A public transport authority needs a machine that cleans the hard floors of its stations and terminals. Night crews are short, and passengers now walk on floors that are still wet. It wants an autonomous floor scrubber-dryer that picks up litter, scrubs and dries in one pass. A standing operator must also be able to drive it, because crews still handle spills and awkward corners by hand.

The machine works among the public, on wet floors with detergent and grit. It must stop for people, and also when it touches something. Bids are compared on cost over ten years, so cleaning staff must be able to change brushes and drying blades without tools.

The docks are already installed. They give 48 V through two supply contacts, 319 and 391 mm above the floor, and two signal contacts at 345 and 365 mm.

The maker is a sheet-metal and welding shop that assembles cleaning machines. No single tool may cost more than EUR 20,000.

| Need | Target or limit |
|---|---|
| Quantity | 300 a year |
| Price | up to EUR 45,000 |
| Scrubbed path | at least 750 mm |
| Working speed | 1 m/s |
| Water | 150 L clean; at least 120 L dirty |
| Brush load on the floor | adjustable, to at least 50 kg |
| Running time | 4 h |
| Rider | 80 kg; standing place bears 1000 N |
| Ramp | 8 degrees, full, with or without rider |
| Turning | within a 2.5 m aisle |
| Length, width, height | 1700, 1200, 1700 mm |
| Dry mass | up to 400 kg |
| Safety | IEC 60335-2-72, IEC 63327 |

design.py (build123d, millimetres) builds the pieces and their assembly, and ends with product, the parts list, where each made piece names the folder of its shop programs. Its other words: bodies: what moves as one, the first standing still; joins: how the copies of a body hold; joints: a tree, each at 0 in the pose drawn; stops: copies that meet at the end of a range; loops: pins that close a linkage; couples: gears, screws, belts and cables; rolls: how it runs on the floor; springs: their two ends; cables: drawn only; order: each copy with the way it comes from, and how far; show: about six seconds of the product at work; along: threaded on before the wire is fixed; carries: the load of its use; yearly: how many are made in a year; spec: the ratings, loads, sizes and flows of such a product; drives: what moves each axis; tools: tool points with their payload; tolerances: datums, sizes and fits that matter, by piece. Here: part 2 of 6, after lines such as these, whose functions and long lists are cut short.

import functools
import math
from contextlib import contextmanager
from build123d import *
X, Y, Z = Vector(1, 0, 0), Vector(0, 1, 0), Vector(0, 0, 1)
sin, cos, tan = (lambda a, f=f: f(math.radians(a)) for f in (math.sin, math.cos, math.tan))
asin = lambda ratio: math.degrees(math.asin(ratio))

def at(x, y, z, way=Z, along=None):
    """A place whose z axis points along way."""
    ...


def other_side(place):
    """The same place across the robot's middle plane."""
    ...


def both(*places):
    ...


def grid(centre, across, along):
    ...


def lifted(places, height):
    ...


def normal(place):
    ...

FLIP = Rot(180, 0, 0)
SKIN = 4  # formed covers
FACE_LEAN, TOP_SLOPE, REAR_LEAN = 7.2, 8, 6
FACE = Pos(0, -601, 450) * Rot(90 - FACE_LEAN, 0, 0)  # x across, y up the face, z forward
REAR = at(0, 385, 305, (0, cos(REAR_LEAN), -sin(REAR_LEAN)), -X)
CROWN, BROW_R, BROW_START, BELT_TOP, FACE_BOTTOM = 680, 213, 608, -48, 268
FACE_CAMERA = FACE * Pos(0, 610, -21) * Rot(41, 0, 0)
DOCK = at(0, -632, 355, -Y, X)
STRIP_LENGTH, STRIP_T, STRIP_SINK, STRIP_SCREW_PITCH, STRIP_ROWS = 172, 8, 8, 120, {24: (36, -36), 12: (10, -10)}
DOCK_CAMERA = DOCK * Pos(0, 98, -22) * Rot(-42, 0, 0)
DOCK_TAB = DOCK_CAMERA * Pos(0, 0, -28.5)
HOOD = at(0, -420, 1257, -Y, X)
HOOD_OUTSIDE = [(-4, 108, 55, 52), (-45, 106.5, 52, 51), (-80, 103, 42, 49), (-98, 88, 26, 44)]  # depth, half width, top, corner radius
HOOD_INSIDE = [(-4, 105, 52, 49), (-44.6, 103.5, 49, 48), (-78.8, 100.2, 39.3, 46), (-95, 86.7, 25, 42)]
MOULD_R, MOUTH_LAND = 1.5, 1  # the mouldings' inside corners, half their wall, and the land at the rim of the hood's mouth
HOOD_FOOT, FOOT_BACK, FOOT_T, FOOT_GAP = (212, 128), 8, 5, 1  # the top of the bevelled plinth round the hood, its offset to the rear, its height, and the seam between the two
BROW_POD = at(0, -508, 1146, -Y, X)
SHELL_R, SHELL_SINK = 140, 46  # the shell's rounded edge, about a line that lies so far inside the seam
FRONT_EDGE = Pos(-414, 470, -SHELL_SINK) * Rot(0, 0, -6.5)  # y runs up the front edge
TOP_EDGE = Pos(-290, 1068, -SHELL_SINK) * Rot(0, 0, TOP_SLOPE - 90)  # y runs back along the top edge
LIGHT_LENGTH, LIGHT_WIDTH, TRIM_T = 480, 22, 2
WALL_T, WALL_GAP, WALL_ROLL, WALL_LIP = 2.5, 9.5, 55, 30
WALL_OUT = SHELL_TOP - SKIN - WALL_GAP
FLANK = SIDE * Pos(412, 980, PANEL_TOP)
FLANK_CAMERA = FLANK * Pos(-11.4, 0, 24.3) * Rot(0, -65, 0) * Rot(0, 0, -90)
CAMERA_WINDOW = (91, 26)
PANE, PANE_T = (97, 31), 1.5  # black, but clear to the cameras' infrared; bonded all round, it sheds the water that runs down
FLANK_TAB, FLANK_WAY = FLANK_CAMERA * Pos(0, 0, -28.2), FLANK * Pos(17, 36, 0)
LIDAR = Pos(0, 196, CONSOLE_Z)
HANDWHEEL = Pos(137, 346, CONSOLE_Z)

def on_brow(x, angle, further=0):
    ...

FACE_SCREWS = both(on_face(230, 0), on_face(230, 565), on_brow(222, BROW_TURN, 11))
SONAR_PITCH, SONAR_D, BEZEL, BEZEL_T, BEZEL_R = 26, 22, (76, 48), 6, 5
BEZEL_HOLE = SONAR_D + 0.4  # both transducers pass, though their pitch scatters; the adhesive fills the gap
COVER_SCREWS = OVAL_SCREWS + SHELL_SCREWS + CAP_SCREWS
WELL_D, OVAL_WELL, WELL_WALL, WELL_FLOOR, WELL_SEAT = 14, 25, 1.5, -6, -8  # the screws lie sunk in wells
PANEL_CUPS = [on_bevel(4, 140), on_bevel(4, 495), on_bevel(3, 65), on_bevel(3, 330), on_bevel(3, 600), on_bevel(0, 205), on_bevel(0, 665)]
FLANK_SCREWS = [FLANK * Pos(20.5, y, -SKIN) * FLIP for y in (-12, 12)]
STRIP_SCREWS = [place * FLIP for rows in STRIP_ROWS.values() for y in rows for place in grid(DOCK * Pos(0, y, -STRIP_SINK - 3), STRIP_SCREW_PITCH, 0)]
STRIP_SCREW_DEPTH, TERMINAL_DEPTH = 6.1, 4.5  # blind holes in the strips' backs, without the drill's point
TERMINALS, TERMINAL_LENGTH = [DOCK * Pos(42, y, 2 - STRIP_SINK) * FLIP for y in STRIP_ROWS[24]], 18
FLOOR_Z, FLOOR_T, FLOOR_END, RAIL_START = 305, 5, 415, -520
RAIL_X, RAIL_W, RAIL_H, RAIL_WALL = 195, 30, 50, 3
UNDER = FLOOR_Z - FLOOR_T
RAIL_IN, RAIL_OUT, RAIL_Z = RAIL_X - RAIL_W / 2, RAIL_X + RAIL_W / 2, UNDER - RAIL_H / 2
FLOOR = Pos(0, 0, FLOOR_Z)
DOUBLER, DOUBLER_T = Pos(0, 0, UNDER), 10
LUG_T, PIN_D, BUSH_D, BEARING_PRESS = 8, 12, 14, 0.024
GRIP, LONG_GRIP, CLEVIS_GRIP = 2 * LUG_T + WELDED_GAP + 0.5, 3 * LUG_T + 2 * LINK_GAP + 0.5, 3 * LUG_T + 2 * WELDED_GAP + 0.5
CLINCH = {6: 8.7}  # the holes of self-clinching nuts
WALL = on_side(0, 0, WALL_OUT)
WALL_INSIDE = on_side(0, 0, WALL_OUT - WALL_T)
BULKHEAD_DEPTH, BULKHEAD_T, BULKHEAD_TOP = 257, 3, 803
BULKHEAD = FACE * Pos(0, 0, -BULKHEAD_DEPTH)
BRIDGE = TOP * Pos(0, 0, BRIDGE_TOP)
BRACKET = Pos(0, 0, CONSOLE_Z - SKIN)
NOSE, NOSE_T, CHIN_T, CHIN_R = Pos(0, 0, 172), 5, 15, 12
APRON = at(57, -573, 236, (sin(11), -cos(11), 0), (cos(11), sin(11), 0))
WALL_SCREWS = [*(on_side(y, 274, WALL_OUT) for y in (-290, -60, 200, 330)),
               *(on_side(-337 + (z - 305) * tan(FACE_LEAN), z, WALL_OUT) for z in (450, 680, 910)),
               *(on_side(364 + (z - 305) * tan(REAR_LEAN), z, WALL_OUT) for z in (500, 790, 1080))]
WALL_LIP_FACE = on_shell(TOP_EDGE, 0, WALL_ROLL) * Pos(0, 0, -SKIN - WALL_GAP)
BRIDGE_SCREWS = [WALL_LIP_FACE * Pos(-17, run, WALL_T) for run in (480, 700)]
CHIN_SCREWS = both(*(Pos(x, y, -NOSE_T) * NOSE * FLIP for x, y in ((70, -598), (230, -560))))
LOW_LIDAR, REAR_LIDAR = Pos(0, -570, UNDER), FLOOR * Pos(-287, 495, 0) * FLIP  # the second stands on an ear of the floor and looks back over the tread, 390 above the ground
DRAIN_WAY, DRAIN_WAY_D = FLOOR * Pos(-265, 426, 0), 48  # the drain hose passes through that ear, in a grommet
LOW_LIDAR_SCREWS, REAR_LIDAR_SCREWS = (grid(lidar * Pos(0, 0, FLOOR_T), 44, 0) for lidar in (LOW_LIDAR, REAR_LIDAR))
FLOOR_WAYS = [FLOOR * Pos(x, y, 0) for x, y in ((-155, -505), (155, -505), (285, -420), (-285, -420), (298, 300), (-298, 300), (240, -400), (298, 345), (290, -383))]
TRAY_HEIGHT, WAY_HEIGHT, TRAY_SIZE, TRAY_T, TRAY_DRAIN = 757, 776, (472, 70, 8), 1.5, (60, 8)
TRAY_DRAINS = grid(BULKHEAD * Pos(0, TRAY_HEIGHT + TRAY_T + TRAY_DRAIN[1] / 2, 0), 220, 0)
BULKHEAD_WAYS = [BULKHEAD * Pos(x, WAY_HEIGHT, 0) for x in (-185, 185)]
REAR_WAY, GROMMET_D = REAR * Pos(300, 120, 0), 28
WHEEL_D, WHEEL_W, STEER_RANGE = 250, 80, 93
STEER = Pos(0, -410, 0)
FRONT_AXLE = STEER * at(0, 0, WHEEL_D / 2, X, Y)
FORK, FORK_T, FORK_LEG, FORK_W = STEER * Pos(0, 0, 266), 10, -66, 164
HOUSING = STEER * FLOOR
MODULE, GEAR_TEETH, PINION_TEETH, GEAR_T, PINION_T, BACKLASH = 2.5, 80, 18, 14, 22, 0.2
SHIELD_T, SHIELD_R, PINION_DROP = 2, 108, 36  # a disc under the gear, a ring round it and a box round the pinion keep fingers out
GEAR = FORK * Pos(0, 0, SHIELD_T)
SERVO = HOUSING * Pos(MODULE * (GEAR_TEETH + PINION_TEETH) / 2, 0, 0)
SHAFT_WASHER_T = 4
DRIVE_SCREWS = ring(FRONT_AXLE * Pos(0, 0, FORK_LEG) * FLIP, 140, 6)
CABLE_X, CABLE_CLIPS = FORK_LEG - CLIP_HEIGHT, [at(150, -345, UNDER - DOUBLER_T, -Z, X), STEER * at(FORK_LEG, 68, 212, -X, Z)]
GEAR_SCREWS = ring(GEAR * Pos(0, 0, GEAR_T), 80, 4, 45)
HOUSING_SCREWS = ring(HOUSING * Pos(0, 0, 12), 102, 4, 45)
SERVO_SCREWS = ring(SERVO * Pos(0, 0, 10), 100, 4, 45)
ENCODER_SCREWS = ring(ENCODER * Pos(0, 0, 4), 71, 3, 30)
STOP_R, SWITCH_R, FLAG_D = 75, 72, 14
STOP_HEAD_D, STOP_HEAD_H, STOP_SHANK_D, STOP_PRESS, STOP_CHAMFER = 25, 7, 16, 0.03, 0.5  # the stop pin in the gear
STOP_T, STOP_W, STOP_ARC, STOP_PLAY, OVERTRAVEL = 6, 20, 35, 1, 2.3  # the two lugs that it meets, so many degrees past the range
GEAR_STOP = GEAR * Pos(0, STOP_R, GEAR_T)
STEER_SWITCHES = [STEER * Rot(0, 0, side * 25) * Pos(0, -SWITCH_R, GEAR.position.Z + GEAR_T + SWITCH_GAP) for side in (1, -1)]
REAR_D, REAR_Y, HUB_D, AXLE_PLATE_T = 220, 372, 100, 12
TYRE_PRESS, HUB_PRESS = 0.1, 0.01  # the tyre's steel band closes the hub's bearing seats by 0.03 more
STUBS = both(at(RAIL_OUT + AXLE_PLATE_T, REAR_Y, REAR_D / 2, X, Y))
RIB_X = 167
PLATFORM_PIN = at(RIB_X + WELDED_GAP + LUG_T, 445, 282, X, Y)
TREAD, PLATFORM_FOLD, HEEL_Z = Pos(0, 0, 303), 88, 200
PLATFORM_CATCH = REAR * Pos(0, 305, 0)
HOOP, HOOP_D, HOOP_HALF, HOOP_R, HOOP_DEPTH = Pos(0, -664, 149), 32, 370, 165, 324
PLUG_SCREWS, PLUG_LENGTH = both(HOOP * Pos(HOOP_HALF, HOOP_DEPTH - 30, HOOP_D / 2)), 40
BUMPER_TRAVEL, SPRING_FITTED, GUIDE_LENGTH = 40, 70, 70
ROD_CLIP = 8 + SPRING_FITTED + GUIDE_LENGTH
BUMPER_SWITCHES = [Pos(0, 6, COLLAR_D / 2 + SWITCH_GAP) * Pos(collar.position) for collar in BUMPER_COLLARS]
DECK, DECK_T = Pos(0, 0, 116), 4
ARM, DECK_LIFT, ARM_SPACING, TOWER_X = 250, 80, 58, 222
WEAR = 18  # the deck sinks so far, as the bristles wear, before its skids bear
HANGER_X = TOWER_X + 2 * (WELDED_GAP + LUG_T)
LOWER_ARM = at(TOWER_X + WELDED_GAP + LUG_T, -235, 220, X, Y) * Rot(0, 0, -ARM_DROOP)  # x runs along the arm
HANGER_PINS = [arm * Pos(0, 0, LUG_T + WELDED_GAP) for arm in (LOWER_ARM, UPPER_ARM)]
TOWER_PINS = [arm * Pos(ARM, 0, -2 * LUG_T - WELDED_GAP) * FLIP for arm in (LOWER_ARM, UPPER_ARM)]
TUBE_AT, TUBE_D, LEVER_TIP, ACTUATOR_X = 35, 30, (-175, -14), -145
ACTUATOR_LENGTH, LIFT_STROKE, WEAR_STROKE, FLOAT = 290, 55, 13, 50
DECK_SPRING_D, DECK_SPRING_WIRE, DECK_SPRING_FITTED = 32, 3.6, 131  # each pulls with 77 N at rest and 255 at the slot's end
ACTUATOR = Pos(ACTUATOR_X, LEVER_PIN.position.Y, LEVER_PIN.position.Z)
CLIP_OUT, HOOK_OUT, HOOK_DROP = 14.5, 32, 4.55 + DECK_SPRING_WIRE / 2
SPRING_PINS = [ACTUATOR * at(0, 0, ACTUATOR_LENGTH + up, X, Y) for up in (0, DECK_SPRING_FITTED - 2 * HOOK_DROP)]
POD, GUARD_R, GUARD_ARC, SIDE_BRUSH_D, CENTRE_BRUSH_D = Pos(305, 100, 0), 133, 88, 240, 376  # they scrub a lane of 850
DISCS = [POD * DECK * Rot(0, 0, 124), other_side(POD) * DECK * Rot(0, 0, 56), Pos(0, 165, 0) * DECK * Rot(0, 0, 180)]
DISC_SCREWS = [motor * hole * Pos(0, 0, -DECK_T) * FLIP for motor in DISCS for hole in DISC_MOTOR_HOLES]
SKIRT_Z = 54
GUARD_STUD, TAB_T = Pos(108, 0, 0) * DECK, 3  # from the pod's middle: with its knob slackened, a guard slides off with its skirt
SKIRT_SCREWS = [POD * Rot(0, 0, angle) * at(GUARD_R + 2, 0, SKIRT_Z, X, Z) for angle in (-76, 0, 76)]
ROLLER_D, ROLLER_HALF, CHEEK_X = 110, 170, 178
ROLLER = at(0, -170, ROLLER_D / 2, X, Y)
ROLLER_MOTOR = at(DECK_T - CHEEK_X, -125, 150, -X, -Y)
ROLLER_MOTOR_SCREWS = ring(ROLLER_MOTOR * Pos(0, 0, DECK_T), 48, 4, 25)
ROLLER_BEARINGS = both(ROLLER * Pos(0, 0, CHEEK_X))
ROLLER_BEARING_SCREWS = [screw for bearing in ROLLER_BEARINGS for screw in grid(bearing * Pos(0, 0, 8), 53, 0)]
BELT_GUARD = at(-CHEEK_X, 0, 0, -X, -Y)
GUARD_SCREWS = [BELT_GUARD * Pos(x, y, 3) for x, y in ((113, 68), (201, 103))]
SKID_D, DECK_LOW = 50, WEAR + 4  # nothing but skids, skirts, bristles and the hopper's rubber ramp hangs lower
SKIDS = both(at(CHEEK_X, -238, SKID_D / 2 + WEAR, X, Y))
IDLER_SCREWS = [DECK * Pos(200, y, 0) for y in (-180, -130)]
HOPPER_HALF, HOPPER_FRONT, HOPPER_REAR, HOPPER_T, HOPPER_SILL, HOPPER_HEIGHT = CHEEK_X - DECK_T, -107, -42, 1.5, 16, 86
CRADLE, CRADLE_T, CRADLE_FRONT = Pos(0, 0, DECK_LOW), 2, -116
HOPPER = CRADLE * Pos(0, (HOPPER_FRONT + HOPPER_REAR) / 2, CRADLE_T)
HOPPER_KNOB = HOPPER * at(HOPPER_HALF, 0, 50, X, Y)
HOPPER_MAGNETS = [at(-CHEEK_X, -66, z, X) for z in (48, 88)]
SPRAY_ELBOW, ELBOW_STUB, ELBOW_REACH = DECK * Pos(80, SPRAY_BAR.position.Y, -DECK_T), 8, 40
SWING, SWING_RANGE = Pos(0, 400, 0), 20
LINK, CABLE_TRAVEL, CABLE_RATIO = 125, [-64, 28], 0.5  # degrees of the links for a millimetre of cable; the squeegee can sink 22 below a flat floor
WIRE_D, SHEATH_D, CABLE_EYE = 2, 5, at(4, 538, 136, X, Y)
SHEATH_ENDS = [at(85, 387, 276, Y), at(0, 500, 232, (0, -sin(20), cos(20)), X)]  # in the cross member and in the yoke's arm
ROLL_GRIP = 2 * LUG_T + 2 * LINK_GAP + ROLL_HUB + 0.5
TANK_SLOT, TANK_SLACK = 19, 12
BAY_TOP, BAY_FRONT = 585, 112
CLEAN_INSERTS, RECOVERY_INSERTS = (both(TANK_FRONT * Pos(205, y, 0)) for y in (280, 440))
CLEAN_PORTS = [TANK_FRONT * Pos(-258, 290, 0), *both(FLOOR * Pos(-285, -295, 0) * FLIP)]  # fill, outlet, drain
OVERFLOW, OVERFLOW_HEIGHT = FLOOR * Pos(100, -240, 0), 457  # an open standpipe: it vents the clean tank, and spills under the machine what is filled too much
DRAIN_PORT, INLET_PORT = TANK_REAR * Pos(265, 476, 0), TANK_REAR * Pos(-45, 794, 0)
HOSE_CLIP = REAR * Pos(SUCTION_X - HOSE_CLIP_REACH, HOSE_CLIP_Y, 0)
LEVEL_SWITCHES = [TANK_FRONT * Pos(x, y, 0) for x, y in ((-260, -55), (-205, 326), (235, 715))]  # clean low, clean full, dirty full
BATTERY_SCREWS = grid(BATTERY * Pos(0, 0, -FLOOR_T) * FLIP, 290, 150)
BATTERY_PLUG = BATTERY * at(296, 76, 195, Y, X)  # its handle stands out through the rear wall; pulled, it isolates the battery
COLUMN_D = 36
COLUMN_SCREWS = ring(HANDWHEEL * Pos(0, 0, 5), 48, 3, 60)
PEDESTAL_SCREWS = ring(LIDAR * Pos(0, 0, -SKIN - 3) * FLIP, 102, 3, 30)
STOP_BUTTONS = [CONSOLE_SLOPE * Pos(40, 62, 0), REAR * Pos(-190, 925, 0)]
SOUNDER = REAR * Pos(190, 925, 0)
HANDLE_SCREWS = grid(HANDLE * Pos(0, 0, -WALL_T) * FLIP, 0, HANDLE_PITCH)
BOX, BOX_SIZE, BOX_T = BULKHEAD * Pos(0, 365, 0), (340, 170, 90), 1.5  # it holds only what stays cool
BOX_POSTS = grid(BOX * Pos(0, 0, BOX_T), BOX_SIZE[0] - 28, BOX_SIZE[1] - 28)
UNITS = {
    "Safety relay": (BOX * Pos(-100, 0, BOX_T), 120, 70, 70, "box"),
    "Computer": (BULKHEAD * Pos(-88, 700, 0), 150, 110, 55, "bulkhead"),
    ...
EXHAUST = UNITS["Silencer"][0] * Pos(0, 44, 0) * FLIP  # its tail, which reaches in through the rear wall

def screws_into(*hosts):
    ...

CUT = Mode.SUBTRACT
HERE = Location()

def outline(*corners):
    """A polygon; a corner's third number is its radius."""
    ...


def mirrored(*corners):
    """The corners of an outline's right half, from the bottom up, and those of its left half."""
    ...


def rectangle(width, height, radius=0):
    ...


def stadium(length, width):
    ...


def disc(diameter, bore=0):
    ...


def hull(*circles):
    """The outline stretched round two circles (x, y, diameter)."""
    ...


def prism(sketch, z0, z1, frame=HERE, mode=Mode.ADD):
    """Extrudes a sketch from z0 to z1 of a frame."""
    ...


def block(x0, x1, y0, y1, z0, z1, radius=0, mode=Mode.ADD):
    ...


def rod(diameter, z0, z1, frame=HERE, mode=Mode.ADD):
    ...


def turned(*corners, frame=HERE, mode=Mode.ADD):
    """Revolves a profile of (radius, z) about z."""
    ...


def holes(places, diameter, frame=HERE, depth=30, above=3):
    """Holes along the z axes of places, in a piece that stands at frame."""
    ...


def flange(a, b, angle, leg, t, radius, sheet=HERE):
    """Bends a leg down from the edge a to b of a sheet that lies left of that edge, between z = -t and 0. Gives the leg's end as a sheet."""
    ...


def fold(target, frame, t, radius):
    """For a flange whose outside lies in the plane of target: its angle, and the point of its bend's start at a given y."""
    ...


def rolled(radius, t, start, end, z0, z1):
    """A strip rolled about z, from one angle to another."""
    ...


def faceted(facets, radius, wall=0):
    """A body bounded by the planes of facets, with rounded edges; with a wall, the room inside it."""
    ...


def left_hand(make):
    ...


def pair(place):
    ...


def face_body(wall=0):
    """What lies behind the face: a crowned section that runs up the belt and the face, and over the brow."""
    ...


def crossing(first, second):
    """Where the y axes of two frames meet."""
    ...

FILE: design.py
def make_flank_bezel():
    with BuildPart() as bezel:
        prism(rectangle(58, 32, 2), 0, BEZEL_T)
        holes(pair(Pos(0, 0, BEZEL_T)), BEZEL_HOLE)
    return bezel.part


def make_corner_trim():
    """It closes the dark band's rear end, between the side panel and the cap."""
    with BuildPart() as trim:
        prism(outline((410, 1137), (484, 1151), (484, 1210), (400, 1197)), 0, TRIM_T)
    return trim.part


def make_band_trim():
    """It crosses the dark band low on the right side, between the shell and the side panel."""
    with BuildPart() as trim:
        prism(outline((276, 322), (334, 322), (334, 393), (276, 392)), 0, TRIM_T)
    return trim.part


def sit_on_face(frame):
    """Cuts away what would lie behind the face."""
    add(frame.inverse() * FACE * face_body(), mode=CUT)


def hood_section(z, half, top, radius):
    return Pos(0, 0, z) * outline(*mirrored((half, -80), (half, top, radius)))


def hood_body(sections):
    with BuildPart() as body:
        loft([hood_section(*section) for section in sections], ruled=True)
    return body.part


def hood_room():
    with BuildPart() as room:
        add(hood_body(HOOD_INSIDE))
        fillet([edge for edge in room.edges().filter_by(Plane.XY) if edge.center().Z < -70 and edge.center().Y > -70], MOULD_R)
    return room.part


def make_hood():
    """It shelters the coupling through which the dock, or a hose, fills the clean tank."""
    with BuildPart() as hood:
        add(hood_body(HOOD_OUTSIDE))
        add(hood_room(), mode=CUT)
        sit_on_face(HOOD)
    return hood.part


def hood_throat(wall=0):
    with BuildPart() as throat:
        loft([stadium(168 + 2 * wall, 80 + 2 * wall), Pos(0, 4.5, -25) * stadium(160 + 2 * wall, 69 + 2 * wall)])
    return throat.part


def make_hood_mouth():
    back, *rim = HOOD_OUTSIDE[0]
    with BuildPart() as mouth:
        add(hood_body([(0, 105, 53, 50), (back + MOUTH_LAND, *(size - 0.1 for size in rim)), (back, *rim)]))
        add(hood_throat(2.5))
        fillet(mouth.edges(Select.NEW).group_by(Axis.Z)[0], MOULD_R)
        add(hood_throat(), mode=CUT)
        sit_on_face(HOOD)
    return mouth.part


def make_hood_foot():
    seat, plan = HOOD.inverse() * on_brow(0, 62), [(half, depth) for depth, half, *_ in reversed(HOOD_OUTSIDE)]
    opening = offset(outline(*mirrored(*plan, (105, 0))), FOOT_GAP)
    with BuildPart() as foot:
        add(seat * extrude(Pos(0, FOOT_BACK, FOOT_T) * rectangle(*HOOD_FOOT, 6), 45, dir=-Z, taper=-32, mode=Mode.PRIVATE))
        add(HOOD.inverse() * FACE * face_body(-FOOT_T), mode=Mode.INTERSECT)
        sit_on_face(HOOD)
        extrude(Pos(0, -70, 0) * Rot(90, 0, 0) * opening, 70, dir=Y, mode=CUT)
        split(bisect_by=Plane.XY.offset(HOOD_OUTSIDE[-1][0] - 14))  # it ends short of the face panel's edge
    return foot.part


def make_brow_pod():
    with BuildPart() as pod:
        loft([rectangle(44, 56, 3), Pos(0, -2, -70) * rectangle(66, 62, 3)])
        prism(rectangle(38.4, 50.4, 1), -3, 1, mode=CUT)
        prism(rectangle(26, 26, 3), -70, 0, Pos(0, 8, 0), CUT)
        sit_on_face(BROW_POD)
    return pod.part


def dock_body(wall=0):
    """The block that carries the strips, the step above it for the camera, and the strips' recess."""
    def sides(half, low, high, z, draft=2):
        return [*both(at(half, 0, z, (cos(draft), 0, sin(draft)))), at(0, low, z, (0, -cos(draft), sin(draft))), at(0, high, z, (0, cos(draft), sin(draft)))]

    rear = at(0, 0, -70, -Z)
    with BuildPart() as body:
        add(faceted([*sides(126, -87, 63, 0), HERE, rear], 6, wall))
        add(faceted([*sides(119, 30, 115, 0), Pos(0, 0, -10), DOCK.inverse() * DOCK_CAMERA, rear], 5, wall))
        fillet([edge for edge in body.edges(Select.NEW) if edge.center().Z > -60], MOULD_R + wall)
        add(faceted([*sides(94.5, -54.5, 54.5, -STRIP_SINK, -2), Pos(0, 0, -STRIP_SINK) * FLIP, Pos(0, 0, 20)], 0.5, -wall), mode=CUT)
        if wall:
            fillet(body.edges(Select.NEW), wall / 3)  # the root of the recess, where the groove beside it is narrow
    return body.part


def dock_blank():
    with BuildPart() as housing:
        add(dock_body())
        add(dock_body(3), mode=CUT)
        sit_on_face(DOCK)
        extrude(Pos(0, 97, -45) * stadium(90, 18.5), 40, taper=-1, mode=CUT)
        holes(STRIP_SCREWS, 4.5, DOCK, 8, 1)
        holes(TERMINALS, 13, DOCK, 0, 6)
    return housing.part


def make_dock_housing():
    with BuildPart() as housing:
        add(dock_blank())
        holes([HERE], 10)  # where the sprue was
    return housing.part


def make_strip_carrier():
    with BuildPart() as carrier:
        prism(rectangle(188, 108, 2), -STRIP_SINK, 2 - STRIP_SINK)
        holes(STRIP_SCREWS, 4.5, DOCK)
        holes(TERMINALS, 13, DOCK)
    return carrier.part


def strip(width):
    with BuildPart() as part:
        prism(stadium(STRIP_LENGTH, width), 0, STRIP_T)
        holes(grid(FLIP, STRIP_SCREW_PITCH, 0), 4, depth=STRIP_SCREW_DEPTH)
    return part.part


def make_power_strip():
    with BuildPart() as part:
        add(strip(24))
        holes([Pos(TERMINALS[0].position.X, 0, 0) * FLIP], 6, depth=TERMINAL_DEPTH)
    return part.part


def make_terminal_post():
    """Soldered in a power strip."""
    with BuildPart() as post:
        turned((0, -4), (2.45, -4), (2.95, -3.5), (2.95, 0), (6, 0), (6, TERMINAL_LENGTH - 0.5), (5.5, TERMINAL_LENGTH), (0, TERMINAL_LENGTH))
        holes([Pos(0, 0, TERMINAL_LENGTH)], 6, depth=12)
    return post.part


def make_signal_strip():
    return strip(12)


def flank_body(wall=0):
    ends = [at(0, side * 76, 0, (0, side * cos(15), sin(15))) for side in (1, -1)]
    return faceted([FLANK.inverse() * FLANK_CAMERA, Pos(0, 0, 44), at(30, 0, 0, (cos(12), 0, sin(12))), *ends, Pos(0, 0, -12) * FLIP], 7, wall)


def flank_blank():
    with BuildPart() as pod:
        add(flank_body())
        add(flank_body(3), mode=CUT)
        split(bisect_by=Plane.XY)
    return pod.part


def make_flank_pod():
    with BuildPart() as pod:
        add(flank_blank())
        prism(stadium(*CAMERA_WINDOW), -4, 1, FLANK.inverse() * FLANK_CAMERA, CUT)
    return pod.part


def make_camera_pane():
    with BuildPart() as pane:
        prism(stadium(*PANE), 0, PANE_T)
    return pane.part


def make_flank_bracket():
    height = (FLANK.inverse() * FLANK_TAB).position.Z
    start = 2 * BOX_T * tan(115 / 2) - height / sin(65)
    with BuildPart() as bracket:
        block(-28, 28, start, 7, -BOX_T, 0)
        flange((-28, start), (28, start), 115, 12, BOX_T, BOX_T)
        holes(grid(HERE, 45, 0), 3.4, depth=2)
        holes(FLANK_SCREWS, 2.3, FLANK_TAB, 6)
    return bracket.part


# ---------------------------------------------------------------- frame
def side_plate(corners, x, t, *drilled):
    """An upright plate whose outline is given in y and z and whose face lies at x."""
    with BuildPart() as plate:
        prism(outline(*corners), -t, 0)
        for places, diameter in drilled:
            holes(places, diameter, upright(x), 40, 40)
    return plate.part


def upright(x):
    return at(x, 0, 0, X, Y)


def uprights(x, t=LUG_T):
    """The same plate on both sides, its outer face at x."""
    return [upright(x), upright(t - x)]


def lean(frame, z):
    """The y of a leaning wall at the height z."""
    return frame.position.Y - (z - frame.position.Z) * normal(frame).Z / normal(frame).Y


def box_tube(length):
    with BuildPart() as tube:
        prism(rectangle(RAIL_W, RAIL_H, 2 * RAIL_WALL), 0, length)
        prism(rectangle(RAIL_W - 2 * RAIL_WALL, RAIL_H - 2 * RAIL_WALL, RAIL_WALL), 0, length, mode=CUT)
    return tube.part


def make_rail():
    return box_tube(FLOOR_END - RAIL_START)


MEMBERS = [at(-RAIL_IN, y, RAIL_Z, X, Y) for y in (10, SWING.position.Y)]


def make_cross_member():
    with BuildPart() as member:
        add(box_tube(2 * RAIL_IN))
        holes([at(0, RAIL_H / 2, RAIL_IN, Y)], 20, depth=RAIL_H + 1)
        holes(SHEATH_ENDS[:1], WIRE_D + 0.5, MEMBERS[1], 3)
        holes(lifted(SHEATH_ENDS[:1], RAIL_W - 2), SHEATH_D + 0.5, MEMBERS[1], 4)
    return member.part


def steering_openings(frame):
    holes([HOUSING], 80.3, frame)
    holes([SERVO], 60.3, frame)
    holes(FLOOR_WAYS[:2], GROMMET_D, frame)
    prism(rectangle(44, 60, 10), -20, 1, Pos(ACTUATOR_X, ACTUATOR.position.Y - 6, 0), CUT)


def make_floor():
    angle, edge = fold(WALL_INSIDE, FLOOR, FLOOR_T, 6)
    x = edge(0)[0]
    with BuildPart() as floor:
        prism(outline(*mirrored((45, -597), (264, -545), (x, -420), (x, 390), (240, 390), (225, FLOOR_END))), -FLOOR_T, 0)
        flange((x, -370), (x, 355), angle, 32, FLOOR_T, 6)
        flange((-x, 355), (-x, -370), angle, 32, FLOOR_T, 6)
        block(-319, -232, 370, REAR_LIDAR.position.Y + 32, -FLOOR_T, 0, 8)
        holes([DRAIN_WAY], DRAIN_WAY_D, FLOOR)
        steering_openings(FLOOR)
        holes(FLOOR_WAYS[2:], GROMMET_D, FLOOR)
        holes([*CLEAN_PORTS[1:], OVERFLOW], 58, FLOOR, 8, 8)
        holes(HOUSING_SCREWS + BATTERY_SCREWS, 9, FLOOR)
        holes(SERVO_SCREWS, 6.6, FLOOR)
        holes(LOW_LIDAR_SCREWS + REAR_LIDAR_SCREWS, 4.5, FLOOR)
        holes([lidar * Pos(0, 8, FLOOR_T) for lidar in (LOW_LIDAR, REAR_LIDAR)], 12, FLOOR)
        holes(lifted(STEER_SWITCHES, 25), 30, FLOOR)
        holes(screws_into("floor"), 5, FLOOR)
        holes(both(*WALL_SCREWS[:4]), 6, FLOOR, 10)
    return floor.part


def make_doubler():
    with BuildPart() as doubler:
        block(-RAIL_IN, RAIL_IN, -535, -335, -DOUBLER_T, 0, 8)
        rod(2 * SHIELD_R + 10, -DOUBLER_T, 0, STEER)
        steering_openings(DOUBLER)
        holes(HOUSING_SCREWS, 8, DOUBLER)
        holes(SERVO_SCREWS + CABLE_CLIPS[:1], 6, DOUBLER)
        holes(lifted(STEER_SWITCHES, 25), 12, DOUBLER)
    return doubler.part


def two_flanges(frame, t, low, high, leg, lower, upper):
    """A cross wall whose side flanges lie against the side walls."""
    angle, edge = fold(WALL_INSIDE if Plane(frame).x_dir.X > 0 else other_side(WALL_INSIDE), frame, t, t)
    left = lambda point: (-point[0], point[1])
    prism(outline(*mirrored(*lower, edge(lower[-1][1]), edge(upper[0]), *upper[1:])), -t, 0)
    flange(edge(low), edge(high), angle, leg, t, t)
    flange(left(edge(high)), left(edge(low)), angle, leg, t, t)

def make_bulkhead():
    foot = (FLOOR_Z - BULKHEAD.position.Z) / cos(FACE_LEAN) + BULKHEAD_T * tan(FACE_LEAN)
    with BuildPart() as bulkhead:
        two_flanges(BULKHEAD, BULKHEAD_T, -95, 560, 28, [(40, foot + 96, 10), (40, foot)], [660, (288, 725), (240, 768), (231, 780), (231, BULKHEAD_TOP)])
        holes(both(*WALL_SCREWS[4:7]), 6, BULKHEAD, 8)
        holes(screws_into("box", "bulkhead") + BOX_POSTS, 5, BULKHEAD, 12)
        for insert in CLEAN_INSERTS + RECOVERY_INSERTS:
            prism(stadium(TANK_SLOT, 9), 0, 12, BULKHEAD.inverse() * insert * Rot(0, 0, 90), CUT)
        holes(CLEAN_PORTS[:1], 56, BULKHEAD, 0, 12)
        holes(LEVEL_SWITCHES, 48, BULKHEAD, 4, 12)
        holes(BULKHEAD_WAYS, GROMMET_D, BULKHEAD, 4, 12)
        for drain in TRAY_DRAINS:
            prism(stadium(*TRAY_DRAIN), -5, 1, BULKHEAD.inverse() * drain, CUT)
    return bulkhead.part


def make_drip_tray():
    """Its rear edge is stitch welded to the bulkhead; that seam and its corners are closed with seam sealer before coating."""
    bend = 2 * TRAY_T
    x, y, lip = TRAY_SIZE[0] / 2 - bend, TRAY_SIZE[1] - bend, TRAY_SIZE[2] - bend
    with BuildPart() as tray:
        block(-x, x, 0, y, -TRAY_T, 0)
        for a, b in (((x, 0), (x, y - 0.5)), ((x - 0.5, y), (0.5 - x, y)), ((-x, y - 0.5), (-x, 0))):
            flange(a, b, 90, lip, TRAY_T, TRAY_T)
    return tray.part


def make_rear_wall():
    with BuildPart() as wall:
        two_flanges(REAR, WALL_T, 20, 820, 28, [(0, 1)], [870, (288, 935), (258, 972), (228, 994)])
        holes(both(*WALL_SCREWS[7:]), CLINCH[6], REAR, 8)
        holes([DRAIN_PORT, INLET_PORT], 64, REAR, 0, 20)
        holes([STOP_BUTTONS[1], SOUNDER], 22.3, REAR)
        holes([*screws_into("rear"), PLATFORM_CATCH, HOSE_CLIP], 5, REAR, 8)
        holes(HANDLE_SCREWS, 9, REAR, 8)
        prism(rectangle(40, 76, 8), -5, 1, Pos(-BATTERY_PLUG.position.X, (BATTERY_PLUG.position.Z - FLOOR_Z) / cos(REAR_LEAN), 0), CUT)
        holes([REAR_WAY, UNITS["Charge socket"][0]], GROMMET_D, REAR)
        for k in range(5):
            prism(stadium(140, 8), -5, 1, Pos(-85, 912 + 16 * k, 0), CUT)  # cooling air for the fan's motor
        holes([EXHAUST], 44, REAR, 5, 5)
    return wall.part


def make_side_wall():
    """The steel wall that shows as the dark band; its front and top edges follow the shell."""
    spot = lambda edge, run: tuple((edge * Pos(0, run, 0)).position)[:2]
    front, top = (spot(FRONT_EDGE, -150), spot(FRONT_EDGE, 590)), (spot(TOP_EDGE, -52), spot(TOP_EDGE, 775))
    radius = WALL_OUT + SHELL_SINK - WALL_T
    with BuildPart() as wall:
        prism(outline(front[0], (-405, 262, 10), (392, 262, 5), (392, 396), (484, 480, 60), top[1], crossing(TOP_EDGE, FRONT_EDGE)), -WALL_T, 0)
        flange(front[1], front[0], WALL_ROLL, 16, WALL_T, radius)
        flange(top[1], top[0], WALL_ROLL, WALL_LIP, WALL_T, radius)
        prism(outline((-250, 470, 40), (310, 480, 40), (370, 1040, 40), (-190, 940, 40)), -5, 1, mode=CUT)
        holes(WALL_SCREWS, 6.6, WALL, 5)
        holes(BRIDGE_SCREWS, CLINCH[6], WALL, 8)
        holes(COVER_SCREWS + PANEL_CUPS, 7.1, WALL, 20)
    return wall.part


def make_side_wall_left():
    return left_hand(make_side_wall)


def make_bridge():
    angle, edge = fold(WALL_LIP_FACE * Pos(0, 0, WALL_T), BRIDGE, WALL_T, WALL_T)
    (x0, y0), (x1, y1) = edge(420), edge(768)
    with BuildPart() as bridge:
        prism(outline(*mirrored((x0, y0), (x1, y1))), -WALL_T, 0)
        flange((x0, y0), (x1, y1), angle, 28, WALL_T, WALL_T)
        flange((-x1, y1), (-x0, y0), angle, 28, WALL_T, WALL_T)
        block(-172, 172, 452, 667, -5, 1, 12, CUT)
        block(-172, 172, 692, 742, -5, 1, 12, CUT)
        holes(both(*BRIDGE_SCREWS), 6.6, BRIDGE, 5)
    return bridge.part


def make_console_bracket():
    leg = lambda y: BRACKET.position.Z - 6 - BRIDGE.position.Z - (y - BRIDGE.position.Y) * tan(TOP_SLOPE)
    with BuildPart() as bracket:
        block(-166, 166, 149, 376, -3, 0)
        flange((-166, 149), (166, 149), 90, leg(146), 3, 3)
        flange((166, 376), (-166, 376), 90, leg(382), 3, 3)
        holes(PEDESTAL_SCREWS, 6.6, BRACKET, 5, 1)
        holes(COLUMN_SCREWS, 5.5, BRACKET, 13)
        holes([LIDAR], GROMMET_D, BRACKET, 8)
        holes([HANDWHEEL], COLUMN_D + 0.5, BRACKET, 8)
    return bracket.part


def make_battery_box():
    with BuildPart() as box:
        block(-316, 316, 160, 378, -3, 0)
        flange((316, 160), (316, 378), 90, BAY_TOP - FLOOR_Z - 6, 3, 3)
        flange((-316, 378), (-316, 160), 90, BAY_TOP - FLOOR_Z - 6, 3, 3)
    return box.part


def standing_bracket(place, half, start, end, angle, ground=BULKHEAD):
    """A 3 mm tab at place, with a leg from its edge to a foot on the ground."""
    leg = (ground.inverse() * place * Pos(0, start - 6 * sin(angle), 6 * cos(angle) - 6)).position.Z
    block(-half, half, start, end, -3, 0)
    flange((0, 0), (0, 2 * half), 90, 16, 3, 3, flange((-half, start), (half, start), angle, leg - 6, 3, 3))


FACE_TABS = [screw * Pos(0, 0, WELL_SEAT - 0.1) for screw in FACE_SCREWS]
BROW_STAY = FACE_TABS[2] * Rot(0, 0, 90)
CAMERA_TAB = FACE_CAMERA * Pos(0, 0, -SKIN - 25.5)


def make_face_bracket():
    with BuildPart() as bracket:
        standing_bracket(FACE_TABS[0] * Rot(0, 0, -90), 15, -12, 10, 90 + asin(230 / CROWN))
        holes([HERE], 5, depth=4)
    return bracket.part


def make_brow_stay():
    angle, edge = fold(BULKHEAD * FLIP, BROW_STAY, 3, 3)
    with BuildPart() as stay:
        prism(outline((-9, 8, 3), (-9, -8, 3), edge(-8), edge(8)), -3, 0)
        flange(edge(-8), edge(8), angle, 18, 3, 3)
        holes([HERE], 5)
    return stay.part


def make_brow_stay_left():
    return left_hand(make_brow_stay)


def make_camera_bracket():
    with BuildPart() as bracket:
        standing_bracket(CAMERA_TAB, 30, -14, 8, 49)
        holes(grid(HERE, 45, 0), 3.4, depth=4)
    return bracket.part


def make_dock_bracket():
    with BuildPart() as bracket:
        standing_bracket(DOCK_TAB, 30, -13, 8, 42, FLOOR)
        holes(grid(HERE, 45, 0), 3.4, depth=4)
    return bracket.part


def make_apron():
    angle, edge = fold(at(266, 0, 0, X), APRON, 3, 6)
    half = (UNDER - NOSE.position.Z) / 2
    with BuildPart() as apron:
        block(0, edge(0)[0], -half, half, -3, 0)
        flange(edge(-half), edge(half), angle, 80, 3, 6)
    return apron.part


def make_nose_plate():
    with BuildPart() as nose:
        prism(outline(*mirrored((80, -616, 200), (269, -566, 25), (269, -440, 4))), -NOSE_T, 0)
        holes([STEER * NOSE], 300, NOSE)
        holes(CHIN_SCREWS, 4.5, NOSE)
        holes(lifted(BUMPER_SWITCHES, 20), 12, NOSE)
    return nose.part


def chin_front():
    return outline(*mirrored((95, -628, 500), (268, -585, 45), (268, -480, 20)))


def make_chin():
    with BuildPart() as chin:
        prism(chin_front(), 0, CHIN_T)
        fillet(chin.faces().sort_by(Axis.Z)[-1].edges(), CHIN_R)
        prism(outline(*mirrored((57, -575), (288, -530), (288, -470))), 0, CHIN_T, mode=CUT)
        holes(CHIN_SCREWS, 3.3, NOSE, 17.5)
    return chin.part


def make_arm_hanger():
    y = LOWER_ARM.position.Y
    return side_plate([(y - 18, 203, 14), (y + 18, 203, 14), (y + 30, UNDER), (y - 30, UNDER)], HANGER_X, LUG_T, (HANGER_PINS, PIN_D))


def make_axle_plate():
    return side_plate([(REAR_Y - 30, 82, 24), (REAR_Y + 30, 82, 24), (FLOOR_END - 3, UNDER - 8), (290, UNDER - 8), (290, UNDER - RAIL_H)], STUBS[0].position.X, AXLE_PLATE_T, (STUBS[:1], 25))


def make_actuator_lug():
    (_, y, z), top = SPRING_PINS[0].position, SPRING_PINS[1].position.Z + 14
    back = lambda up: (lean(BULKHEAD, up), up)
    with BuildPart() as lug:
        prism(outline((y - 16, z - FLOAT - 14, 12), back(z - FLOAT - 10), back(top), (y - 16, top, 12)), -LUG_T, 0)
        prism(stadium(FLOAT + PIN_D, PIN_D + 0.3), -LUG_T, 0, Pos(y, z - FLOAT / 2, 0) * Rot(0, 0, 90), CUT)
        holes([Pos(y, SPRING_PINS[1].position.Z, 0)], PIN_D + 0.3)
    return lug.part


def make_platform_lug():
    x, y, z = PLATFORM_PIN.position
    return side_plate([(FLOOR_END, z - 22), (y + 15, z - 15, 13), (y + 15, z + 14, 13), (FLOOR_END, z + 12)], x, LUG_T, ([PLATFORM_PIN], PIN_D))


def make_platform_rib():
    """Its heel bears on a stop 75 below the pin."""
    top = TREAD.position.Z - 3
    return side_plate([(FLOOR_END, HEEL_Z), (442, HEEL_Z, 8), (486, 256, 40), (775, 282), (775, top), (427, top, 16), (427, 272), (FLOOR_END + 4, 256), (FLOOR_END, HEEL_Z + 16)], RIB_X, LUG_T, ([PLATFORM_PIN], BUSH_D))


def make_platform_stop():
    return side_plate([(FLOOR_END - 12, HEEL_Z - 2, 4), (FLOOR_END, HEEL_Z - 2), (FLOOR_END, UNDER - RAIL_H), (FLOOR_END - RAIL_W, UNDER - RAIL_H)], RIB_X, LUG_T)


def make_tread():
    with BuildPart() as tread:
        block(-206, 206, 466, 784, -3, 0)
        flange((206, 470), (206, 780), 90, 24, 3, 3)
        flange((202, 784), (-202, 784), 90, 24, 3, 3)
        flange((-206, 780), (-206, 470), 90, 24, 3, 3)
        holes(screws_into("tread"), 5, TREAD, 8)
    return tread.part


# ---------------------------------------------------------------- bumper
def make_bumper_hoop():
    with BuildPart() as hoop:
        with BuildLine() as path:
            FilletPolyline((-HOOP_HALF, HOOP_DEPTH), (-HOOP_HALF, 0), (HOOP_HALF, 0), (HOOP_HALF, HOOP_DEPTH), radius=HOOP_R)
        with BuildSketch(Plane((-HOOP_HALF, HOOP_DEPTH, 0), z_dir=-Y)):
            add(disc(HOOP_D, HOOP_D - 4))
        sweep(path=path.line)
        holes(PLUG_SCREWS, 4.5, HOOP, 4)
    return hoop.part


def grooved(radius, z, width=1.2):
    """The corners of a groove that begins at z, going up; at its usual width, for an E-clip DIN 6799 9."""
    return [(radius, z), (4.5, z), (4.5, z + width), (radius, z + width)]


def make_bumper_rod():
    with BuildPart() as part:
        turned((0, 0), (5.5, 0), (6, 0.5), *grooved(6, ROD_CLIP), (6, ROD_CLIP + 15), (5, ROD_CLIP + 16), (0, ROD_CLIP + 16))
    return part.part


def make_bumper_sleeve():
    """The spring's seat; its end stops the bumper."""
    end = 8 + SPRING_FITTED - BUMPER_TRAVEL
    with BuildPart() as sleeve:
        turned((6.05, 0), (12.5, 0), (13, 0.5), (13, 8), (8, 8), (8, end), (6.05, end))
    return sleeve.part


def make_bumper_guide():
    """Its holes are slots, so that the hoop can slew when a corner is struck."""
    half, t, radius = GUIDE_LENGTH / 2, 4, 3.2
    flat = half - t - radius
    with BuildPart() as guide:
        block(-20, 20, -flat, flat, -t, 0)
        flange((-20, -flat), (20, -flat), 90, 27, t, radius)
        flange((20, flat), (-20, flat), 90, 27, t, radius)
        for side, length in ((1, 13.4), (-1, 18)):
            prism(stadium(length, 12.5), -5, 1, at(0, side * half, -18, Y * side, X), CUT)
    return guide.part


def make_bumper_spring():
    with BuildPart() as spring:
        prism(disc(22, 18), 0, SPRING_FITTED)
    return spring.part


# ---------------------------------------------------------------- steering
def make_fork():
    drop = FORK.position.Z - WHEEL_D / 2
    edge, half = FORK_LEG + FORK_T + 15, FORK_W / 2
    with BuildPart() as fork:
        prism(outline((edge, -half), (20, -half, 30), (58, -40, 30), (58, 40, 30), (20, half, 30), (edge, half)), -FORK_T, 0)
        flange((edge, half), (edge, -half), 90, drop - FORK_T - 15, FORK_T, 15)
        prism(disc(FORK_W), FORK_LEG, FORK_LEG + FORK_T, FORK.inverse() * FRONT_AXLE)
        holes([FRONT_AXLE * Pos(0, 0, FORK_LEG + 12)], 110.4, FORK)
        holes(DRIVE_SCREWS, 9, FORK, 12)
        holes([FORK], 40.2, FORK)
        holes(GEAR_SCREWS, 8, FORK)
        holes(CABLE_CLIPS[1:], 6, FORK, 12)
    return fork.part


def make_kingpin():
    """Welded from below in a groove 7 deep, and from above with a fillet of 6. The cones slide on it (g6), so that the shim sets them."""
    seat = 17.49
    with BuildPart() as kingpin:
        turned((0, -FORK_T), (13, -FORK_T), (20, 7 - FORK_T), (20, 0), (22.5, 0), (22.5, 34), (21.5, 35), (seat, 35), (seat, 127), (16.5, 128), (0, 128))
        holes([Pos(0, 0, 128)], 10, depth=28)
    return kingpin.part


def make_steering_housing():
    seat = (62 - BEARING_PRESS) / 2
    with BuildPart() as housing:
        turned((32, -13), (39, -13), (40, -12), (40, 0), (60, 0), (60, 11), (59, 12), (40, 12), (40, 115), (32, 115), (seat, 114), (seat, 70.5), (28, 70.5), (28, 14), (seat, 14), (seat, -12))
        holes(HOUSING_SCREWS, 9, HOUSING, 12, 0)
        holes(ENCODER_SCREWS, 4, HOUSING, 18)
    return housing.part


def gear_outline(teeth):
    """Involute teeth of 20 degrees; one points along +x."""
    pitch = MODULE * teeth / 2
    base, root, tip = pitch * cos(20), pitch - 1.25 * MODULE, pitch + MODULE
    involute = lambda r: math.degrees(math.sqrt(max(r * r / base ** 2 - 1, 0)) - math.acos(min(base / r, 1)))
    half = lambda r: math.degrees((math.pi * MODULE / 2 - BACKLASH) / 2 / pitch) + involute(pitch) - involute(r)
    spot = lambda r, angle: Vector(r * cos(angle), r * sin(angle))
    low, edges = max(root, base), []
    for k in range(teeth):
        mid, following = 360 * k / teeth, 360 * (k + 1) / teeth
        for side in (-1, 1):
            edges.append(Edge.make_three_point_arc(*(spot(r, mid + side * half(r)) for r in (low, (low + tip) / 2, tip))))
            if root < base:
                edges.append(Edge.make_line(*(spot(r, mid + side * half(low)) for r in (root, low))))
        edges.append(Edge.make_three_point_arc(*(spot(tip, mid + side * half(tip)) for side in (-1, 0, 1))))
        edges.append(Edge.make_three_point_arc(*(spot(root, angle) for angle in (mid + half(low), (mid + following) / 2, following - half(low)))))
    return Face(Wire(edges))


def keyed_bore(diameter, z0, z1, frame=HERE, width=6):
    """A bore with the keyway for a 6 mm key to DIN 6885."""
    rod(diameter, z0, z1, frame, CUT)
    prism(rectangle(diameter / 2 + 2.8, width), z0, z1, frame * Pos(diameter / 4 + 1.4, 0, 0), CUT)


# The edge of a hole comes under a limit switch at each end of the range, 2 degrees before the hard stop.
GEAR_FLAGS = [GEAR * Rot(0, 0, side * (25 + STEER_RANGE + asin(FLAG_D / 2 / SWITCH_R))) * Pos(0, -SWITCH_R, GEAR_T) for side in (1, -1)]


GEAR_BORE = [(22.55, GEAR_T), (22.55, 6), (28.55, 0)]  # its chamfer clears the kingpin's weld


def make_steering_gear():
    with BuildPart() as gear:
        prism(gear_outline(GEAR_TEETH), 0, GEAR_T)
        turned((0, 0), (0, GEAR_T), *GEAR_BORE, mode=CUT)
        holes(GEAR_SCREWS, 9, GEAR)
        with Locations(GEAR.inverse() * GEAR_STOP):
            CounterSinkHole(STOP_SHANK_D / 2, STOP_SHANK_D / 2 + STOP_CHAMFER, counter_sink_angle=90)
        holes(GEAR_FLAGS, FLAG_D, GEAR)
    return gear.part


def make_stop_pin():
    """Pressed into the gear's reamed hole up to its shoulder; the doubler over its head keeps it captive."""
    shank, head, tip = (STOP_SHANK_D + STOP_PRESS) / 2, STOP_HEAD_D / 2, STOP_CHAMFER - GEAR_T
    with BuildPart() as pin:
        turned((0, tip), (shank - STOP_CHAMFER, tip), (shank, tip + 2 * STOP_CHAMFER), (shank, 0),
               (head, 0), (head, STOP_HEAD_H - STOP_CHAMFER), (head - STOP_CHAMFER, STOP_HEAD_H), (0, STOP_HEAD_H))
    return pin.part


def make_steering_stop():
    """An arc about the kingpin, whose hollow end cradles the stop pin's head. Turned over, it serves the other side."""
    with BuildPart() as stop:
        with BuildSketch() as plan:
            Circle(STOP_R + STOP_W / 2)
            Circle(STOP_R - STOP_W / 2, mode=CUT)
            Polygon((0, 0), (2 * STOP_R, 0), (2 * STOP_R, 2 * STOP_R * tan(STOP_ARC)), align=None, mode=Mode.INTERSECT)
            with Locations((STOP_R, -STOP_PLAY)):
                Circle(STOP_HEAD_D / 2 + STOP_PLAY, mode=CUT)
            fillet(plan.vertices(), 1)
        extrude(amount=STOP_T / 2, both=True)
    return stop.part


def make_gear_shield():
    with BuildPart() as shield:
        prism(disc(2 * SHIELD_R - 8, 60), 0, SHIELD_T)
        holes(GEAR_SCREWS, 9, FORK)
    return shield.part


def make_gear_guard():
    with BuildPart() as guard:
        rolled(SHIELD_R, SHIELD_T, 18.5, 341.5, -32, 0)
    return guard.part


PINION_GUARD = SERVO * Pos(0, 0, -56)


def make_pinion_guard():
    leg = UNDER - DOUBLER_T - PINION_GUARD.position.Z - 2 * SHIELD_T
    with BuildPart() as guard:
        block(-10, 30, -31, 31, -SHIELD_T, 0)
        for a, b, height in (((-8, -31), (28, -31), leg), ((30, -29), (30, 29), leg), ((28, 31), (-8, 31), leg), ((-10, 29), (-10, -29), 10)):
            flange(a, b, 90, height, SHIELD_T, SHIELD_T)
    return guard.part


def make_steering_pinion():
    with BuildPart() as pinion:
        prism(gear_outline(PINION_TEETH), 0, PINION_T)
        keyed_bore(19, 0, PINION_T)
    return pinion.part


def washer(diameter, bore, t):
    with BuildPart() as part:
        prism(disc(diameter, bore), 0, t)
    return part.part


def make_end_washer():
    return washer(33, 11, 4)


def make_shaft_washer():
    return washer(33, 6.6, SHAFT_WASHER_T)


def make_kingpin_washer():
    return washer(46, 11, 5)


# ---------------------------------------------------------------- rear wheels: axles and sealed bearings 6205-2RS C3
def make_stub_axle():
    """An M16 screw draws its wide shoulder onto the axle plate: it stays shut to 390 N m."""
    with BuildPart() as stub:
        turned((0, -11), (11.5, -11), (12.48, -10), (12.48, 0), (25, 0), (25, 5), (24, 6), (16.5, 6), (16.5, 11), (12.49, 11), (12.49, 79.5), (11.5, 80.5), (0, 80.5))
        holes([Pos(0, 0, 80.5)], 10, depth=24)
        holes([Pos(0, 0, -11) * FLIP], 16, depth=24)
    return stub.part


def make_axle_washer():
    return washer(46, 17, LUG_T)


def make_wheel_hub():
    with BuildPart() as hub:
        r, seat = (HUB_D + TYRE_PRESS) / 2, (52 - HUB_PRESS) / 2
        turned((27, 8), (r - 1, 8), (r, 9), (r, 87), (r - 1, 88), (40, 88), (37, 84), (27, 84), (seat, 83), (seat, 66), (23, 66), (23, 26), (seat, 26), (seat, 9))
    return hub.part


def make_bearing_spacer():
    return washer(32, 26, 40)


# ---------------------------------------------------------------- brush deck
def pivot_pin(grip):
    with BuildPart() as pin:
        turned((0, -grip - 5), (5, -grip - 5), (5.97, -grip - 4), *grooved(5.97, -grip - 1.4), (5.97, 0), (9, 0), (9, 2.5), (8.5, 3), (0, 3))
    return pin.part


def make_pivot_pin():
    return pivot_pin(GRIP)


def make_long_pivot_pin():
    return pivot_pin(LONG_GRIP)


def make_platform_pin():
    return pivot_pin(CLEVIS_GRIP)


def make_roll_pin():
    """Of bright bar 12 h9, with an E-clip at each end."""
    r, end = PIN_D / 2, -ROLL_GRIP - 5
    with BuildPart() as pin:
        turned((0, end), (r - 1, end), (r, end + 1), *grooved(r, -ROLL_GRIP - 1.4), *grooved(r, 0), (r, 4), (r - 1, 5), (0, 5))
    return pin.part


def make_spring_pin():
    """An E-clip and a spring's hook sit in grooves on each side."""
    r, end, seat = PIN_D / 2, HOOK_OUT + 5, DECK_SPRING_WIRE + 0.2
    grooves = [*grooved(r, -HOOK_OUT - seat / 2, seat), *grooved(r, -CLIP_OUT - 1.2), *grooved(r, CLIP_OUT), *grooved(r, HOOK_OUT - seat / 2, seat)]
    with BuildPart() as pin:
        turned((0, -end), (r - 1, -end), (r, 1 - end), *grooves, (r, end - 1), (r - 1, end), (0, end))
    return pin.part


def make_deck_spring():
    with BuildPart() as spring:
        prism(disc(DECK_SPRING_D, DECK_SPRING_D - 2 * DECK_SPRING_WIRE), 0, DECK_SPRING_FITTED)
        holes([at(0, DECK_SPRING_D / 2, z, Y) for z in (HOOK_DROP, DECK_SPRING_FITTED - HOOK_DROP)], PIN_D + 1, depth=DECK_SPRING_D + 1)
    return spring.part


def link(length, boss=0):
    with BuildPart() as part:
        prism(hull((0, 0, 26), (length, 0, 26)), -LUG_T, 0)
        if boss:
            prism(hull((0, 0, 26), (TUBE_AT, 0, boss)), -LUG_T, 0)
        holes([HERE, Pos(length, 0, 0)], BUSH_D)
    return part.part


def make_upper_arm():
    return link(ARM)


def make_lower_arm():
    return link(ARM, 40)


def make_squeegee_link():
    return link(LINK)


def make_torque_tube():
    return washer(TUBE_D, TUBE_D - 6, 2 * (LOWER_ARM.position.X - LUG_T))


def make_lift_lever():
    with BuildPart() as lever:
        prism(hull((*LEVER_TIP, 26), (TUBE_AT, 0, 46)), -LUG_T, 0)
        holes([Pos(TUBE_AT, 0, 0)], TUBE_D + 0.3)
        holes([Pos(*LEVER_TIP)], PIN_D)
    return lever.part


def make_deck_tower():
    y, z = TOWER_PINS[1].position.Y, TOWER_PINS[1].position.Z
    return side_plate([(y - 28, DECK.position.Z), (y + 36, DECK.position.Z), (y + 14, z + 14, 12), (y - 14, z + 14, 12)], TOWER_X, LUG_T, (TOWER_PINS, PIN_D))


def make_deck_plate():
    with BuildPart() as deck:
        with BuildSketch():
            with Locations(*both(POD)):
                Circle(GUARD_R - 0.3)
            with Locations(Pos(0, DISCS[2].position.Y)):
                Circle(CENTRE_BRUSH_D / 2 + 7)
            add(outline((DECK_T - CHEEK_X, -232, 4), (214, -232, 8), (214, -30), (300, -30), (300, 215), (-300, 215), (-300, -30), (DECK_T - CHEEK_X, -30)))
        extrude(amount=-DECK_T)
        holes(DISCS, 28, DECK)
        holes(DISC_SCREWS, 6.6, DECK)
        holes(IDLER_SCREWS, 5.5, DECK)
        holes(both(POD * GUARD_STUD), 6, DECK)
        holes(screws_into("deck"), 5, DECK)
        holes([SPRAY_ELBOW], 36, DECK, 1, DECK_T + 1)  # room for the torch round the elbow
    return deck.part

def pod_strip(radius, t, z0, z1, hole):
    with BuildPart() as part:
        rolled(radius, t, -GUARD_ARC, GUARD_ARC, z0, z1)
        holes(SKIRT_SCREWS, hole, POD, 12)
    return part.part


def make_pod_guard():
    return pod_strip(GUARD_R, 2, 30, DECK.position.Z, 5.5)


def make_guard_tab():
    stud = GUARD_STUD.position.X
    with BuildPart() as tab:
        prism(disc(2 * GUARD_R + 2), 0, TAB_T)
        prism(outline(*mirrored((45, stud - 16, 6), (90, GUARD_R + 10))), 0, TAB_T, Rot(0, 0, -90), Mode.INTERSECT)
        prism(stadium(47, 7), 0, TAB_T, Pos(stud - 20, 0, 0), CUT)
    return tab.part


def make_pod_skirt():
    """Its slots let it be set higher as the brushes wear."""
    with BuildPart() as skirt:
        rolled(GUARD_R - 3, 3, -GUARD_ARC, GUARD_ARC, 0.5, SKIRT_Z + 16)
        for screw in SKIRT_SCREWS:
            prism(stadium(WEAR + 5.5, 5.5), -12, 0, POD.inverse() * screw * Pos(-WEAR / 2, 0, 0), CUT)
    return skirt.part


def make_skirt_strap():
    return pod_strip(GUARD_R - 5.5, 2.5, SKIRT_Z - 9, SKIRT_Z + 9, 5)


def make_drive_cheek():
    """The motor's holes are slots along the belt, to set its tension."""
    corners = [(-250, 32, 6), (-200, DECK_LOW, 10), (-36, DECK_LOW, 6), (-36, 116), (-90, 116), (-92, 184, 28), (-158, 184, 28), (-160, 116), (-238, 116, 4), (-238, 72), (-250, 57, 6)]
    _, run, rise = ROLLER_MOTOR.position - ROLLER.position
    with BuildPart() as cheek:
        add(side_plate(corners, DECK_T - CHEEK_X, DECK_T, (ROLLER_BEARINGS[1:], 20), (GUARD_SCREWS, 5), (ROLLER_BEARING_SCREWS[2:] + SKIDS[1:], 6), (HOPPER_MAGNETS, 12.1)))
        for place, width in ((ROLLER_MOTOR, 22.3), *((screw, 4.5) for screw in ROLLER_MOTOR_SCREWS)):
            prism(stadium(width + 2, width), -DECK_T, 0, Pos(place.position.Y, place.position.Z, 0) * Rot(0, 0, math.degrees(math.atan2(rise, run))), CUT)
    return cheek.part


def belt_guard_body(wall=0):
    with BuildPart() as body:
        extrude(hull((-ROLLER.position.Y, DECK_LOW + 42, 84 - 2 * wall), (-ROLLER_MOTOR.position.Y, ROLLER_MOTOR.position.Z, 37 - 2 * wall)), 44 - wall, dir=Z, taper=1.5)
        fillet(body.faces().sort_by(Axis.Z)[-1].edges(), 4 - wall)
    return body.part


def make_belt_guard():
    with BuildPart() as guard:
        add(belt_guard_body())
        for screw in GUARD_SCREWS:
            prism(hull((*tuple((BELT_GUARD.inverse() * screw).position)[:2], 16), (152, 92, 30)), 0, 3)
        add(belt_guard_body(2.5), mode=CUT)
        holes(GUARD_SCREWS, 5.5, BELT_GUARD, 4, 0)
    return guard.part


IDLER = at(CHEEK_X - DECK_T, 0, 0, -X, -Y)


def make_idler_cover():
    top, rear = DECK.position.Z - DECK_T - 8, 1 - HOPPER_FRONT
    with BuildPart() as cover:
        prism(outline((rear, DECK_LOW, 3), (200, DECK_LOW, 10), (250, 32, 6), (250, 57, 6), (238, 72), (238, top), (rear, top)), -DECK_T, 0)
        flange((238, top), (rear, top), 90, 30, DECK_T, 4)
        holes(ROLLER_BEARINGS[:1], 20, IDLER, 6)
        holes(ROLLER_BEARING_SCREWS[:2] + SKIDS[:1], 6, IDLER, 14)
        holes(IDLER_SCREWS, 5, IDLER, 10)
    return cover.part


def make_hopper():
    """Of magnetic stainless steel; its corner seams let the water out."""
    bend = 2 * HOPPER_T
    x, y = HOPPER_HALF - bend, (HOPPER_REAR - HOPPER_FRONT) / 2 - bend
    with BuildPart() as hopper:
        block(-x, x, -y, y, -HOPPER_T, 0)
        for a, b, height in (((0.5 - x, -y), (x - 0.5, -y), HOPPER_HEIGHT), ((x, 0.5 - y), (x, y - 0.5), HOPPER_HEIGHT), ((x - 0.5, y), (0.5 - x, y), HOPPER_SILL), ((-x, y - 0.5), (-x, 0.5 - y), HOPPER_HEIGHT)):
            flange(a, b, 90, height - bend, HOPPER_T, HOPPER_T)
        holes([HOPPER_KNOB], 5.5, HOPPER * FLIP, 4)
    return hopper.part


def make_hopper_cradle():
    bend = 2 * CRADLE_T
    edge = -(HOPPER_REAR + 0.5 + CRADLE_T - bend)
    with BuildPart() as cradle:
        block(-HOPPER_HALF, HOPPER_HALF, edge, -CRADLE_FRONT, -CRADLE_T, 0)
        flange((-HOPPER_HALF, edge), (HOPPER_HALF, edge), 90, DECK.position.Z - DECK_T - DECK_LOW - bend, CRADLE_T, CRADLE_T)
    return cradle.part
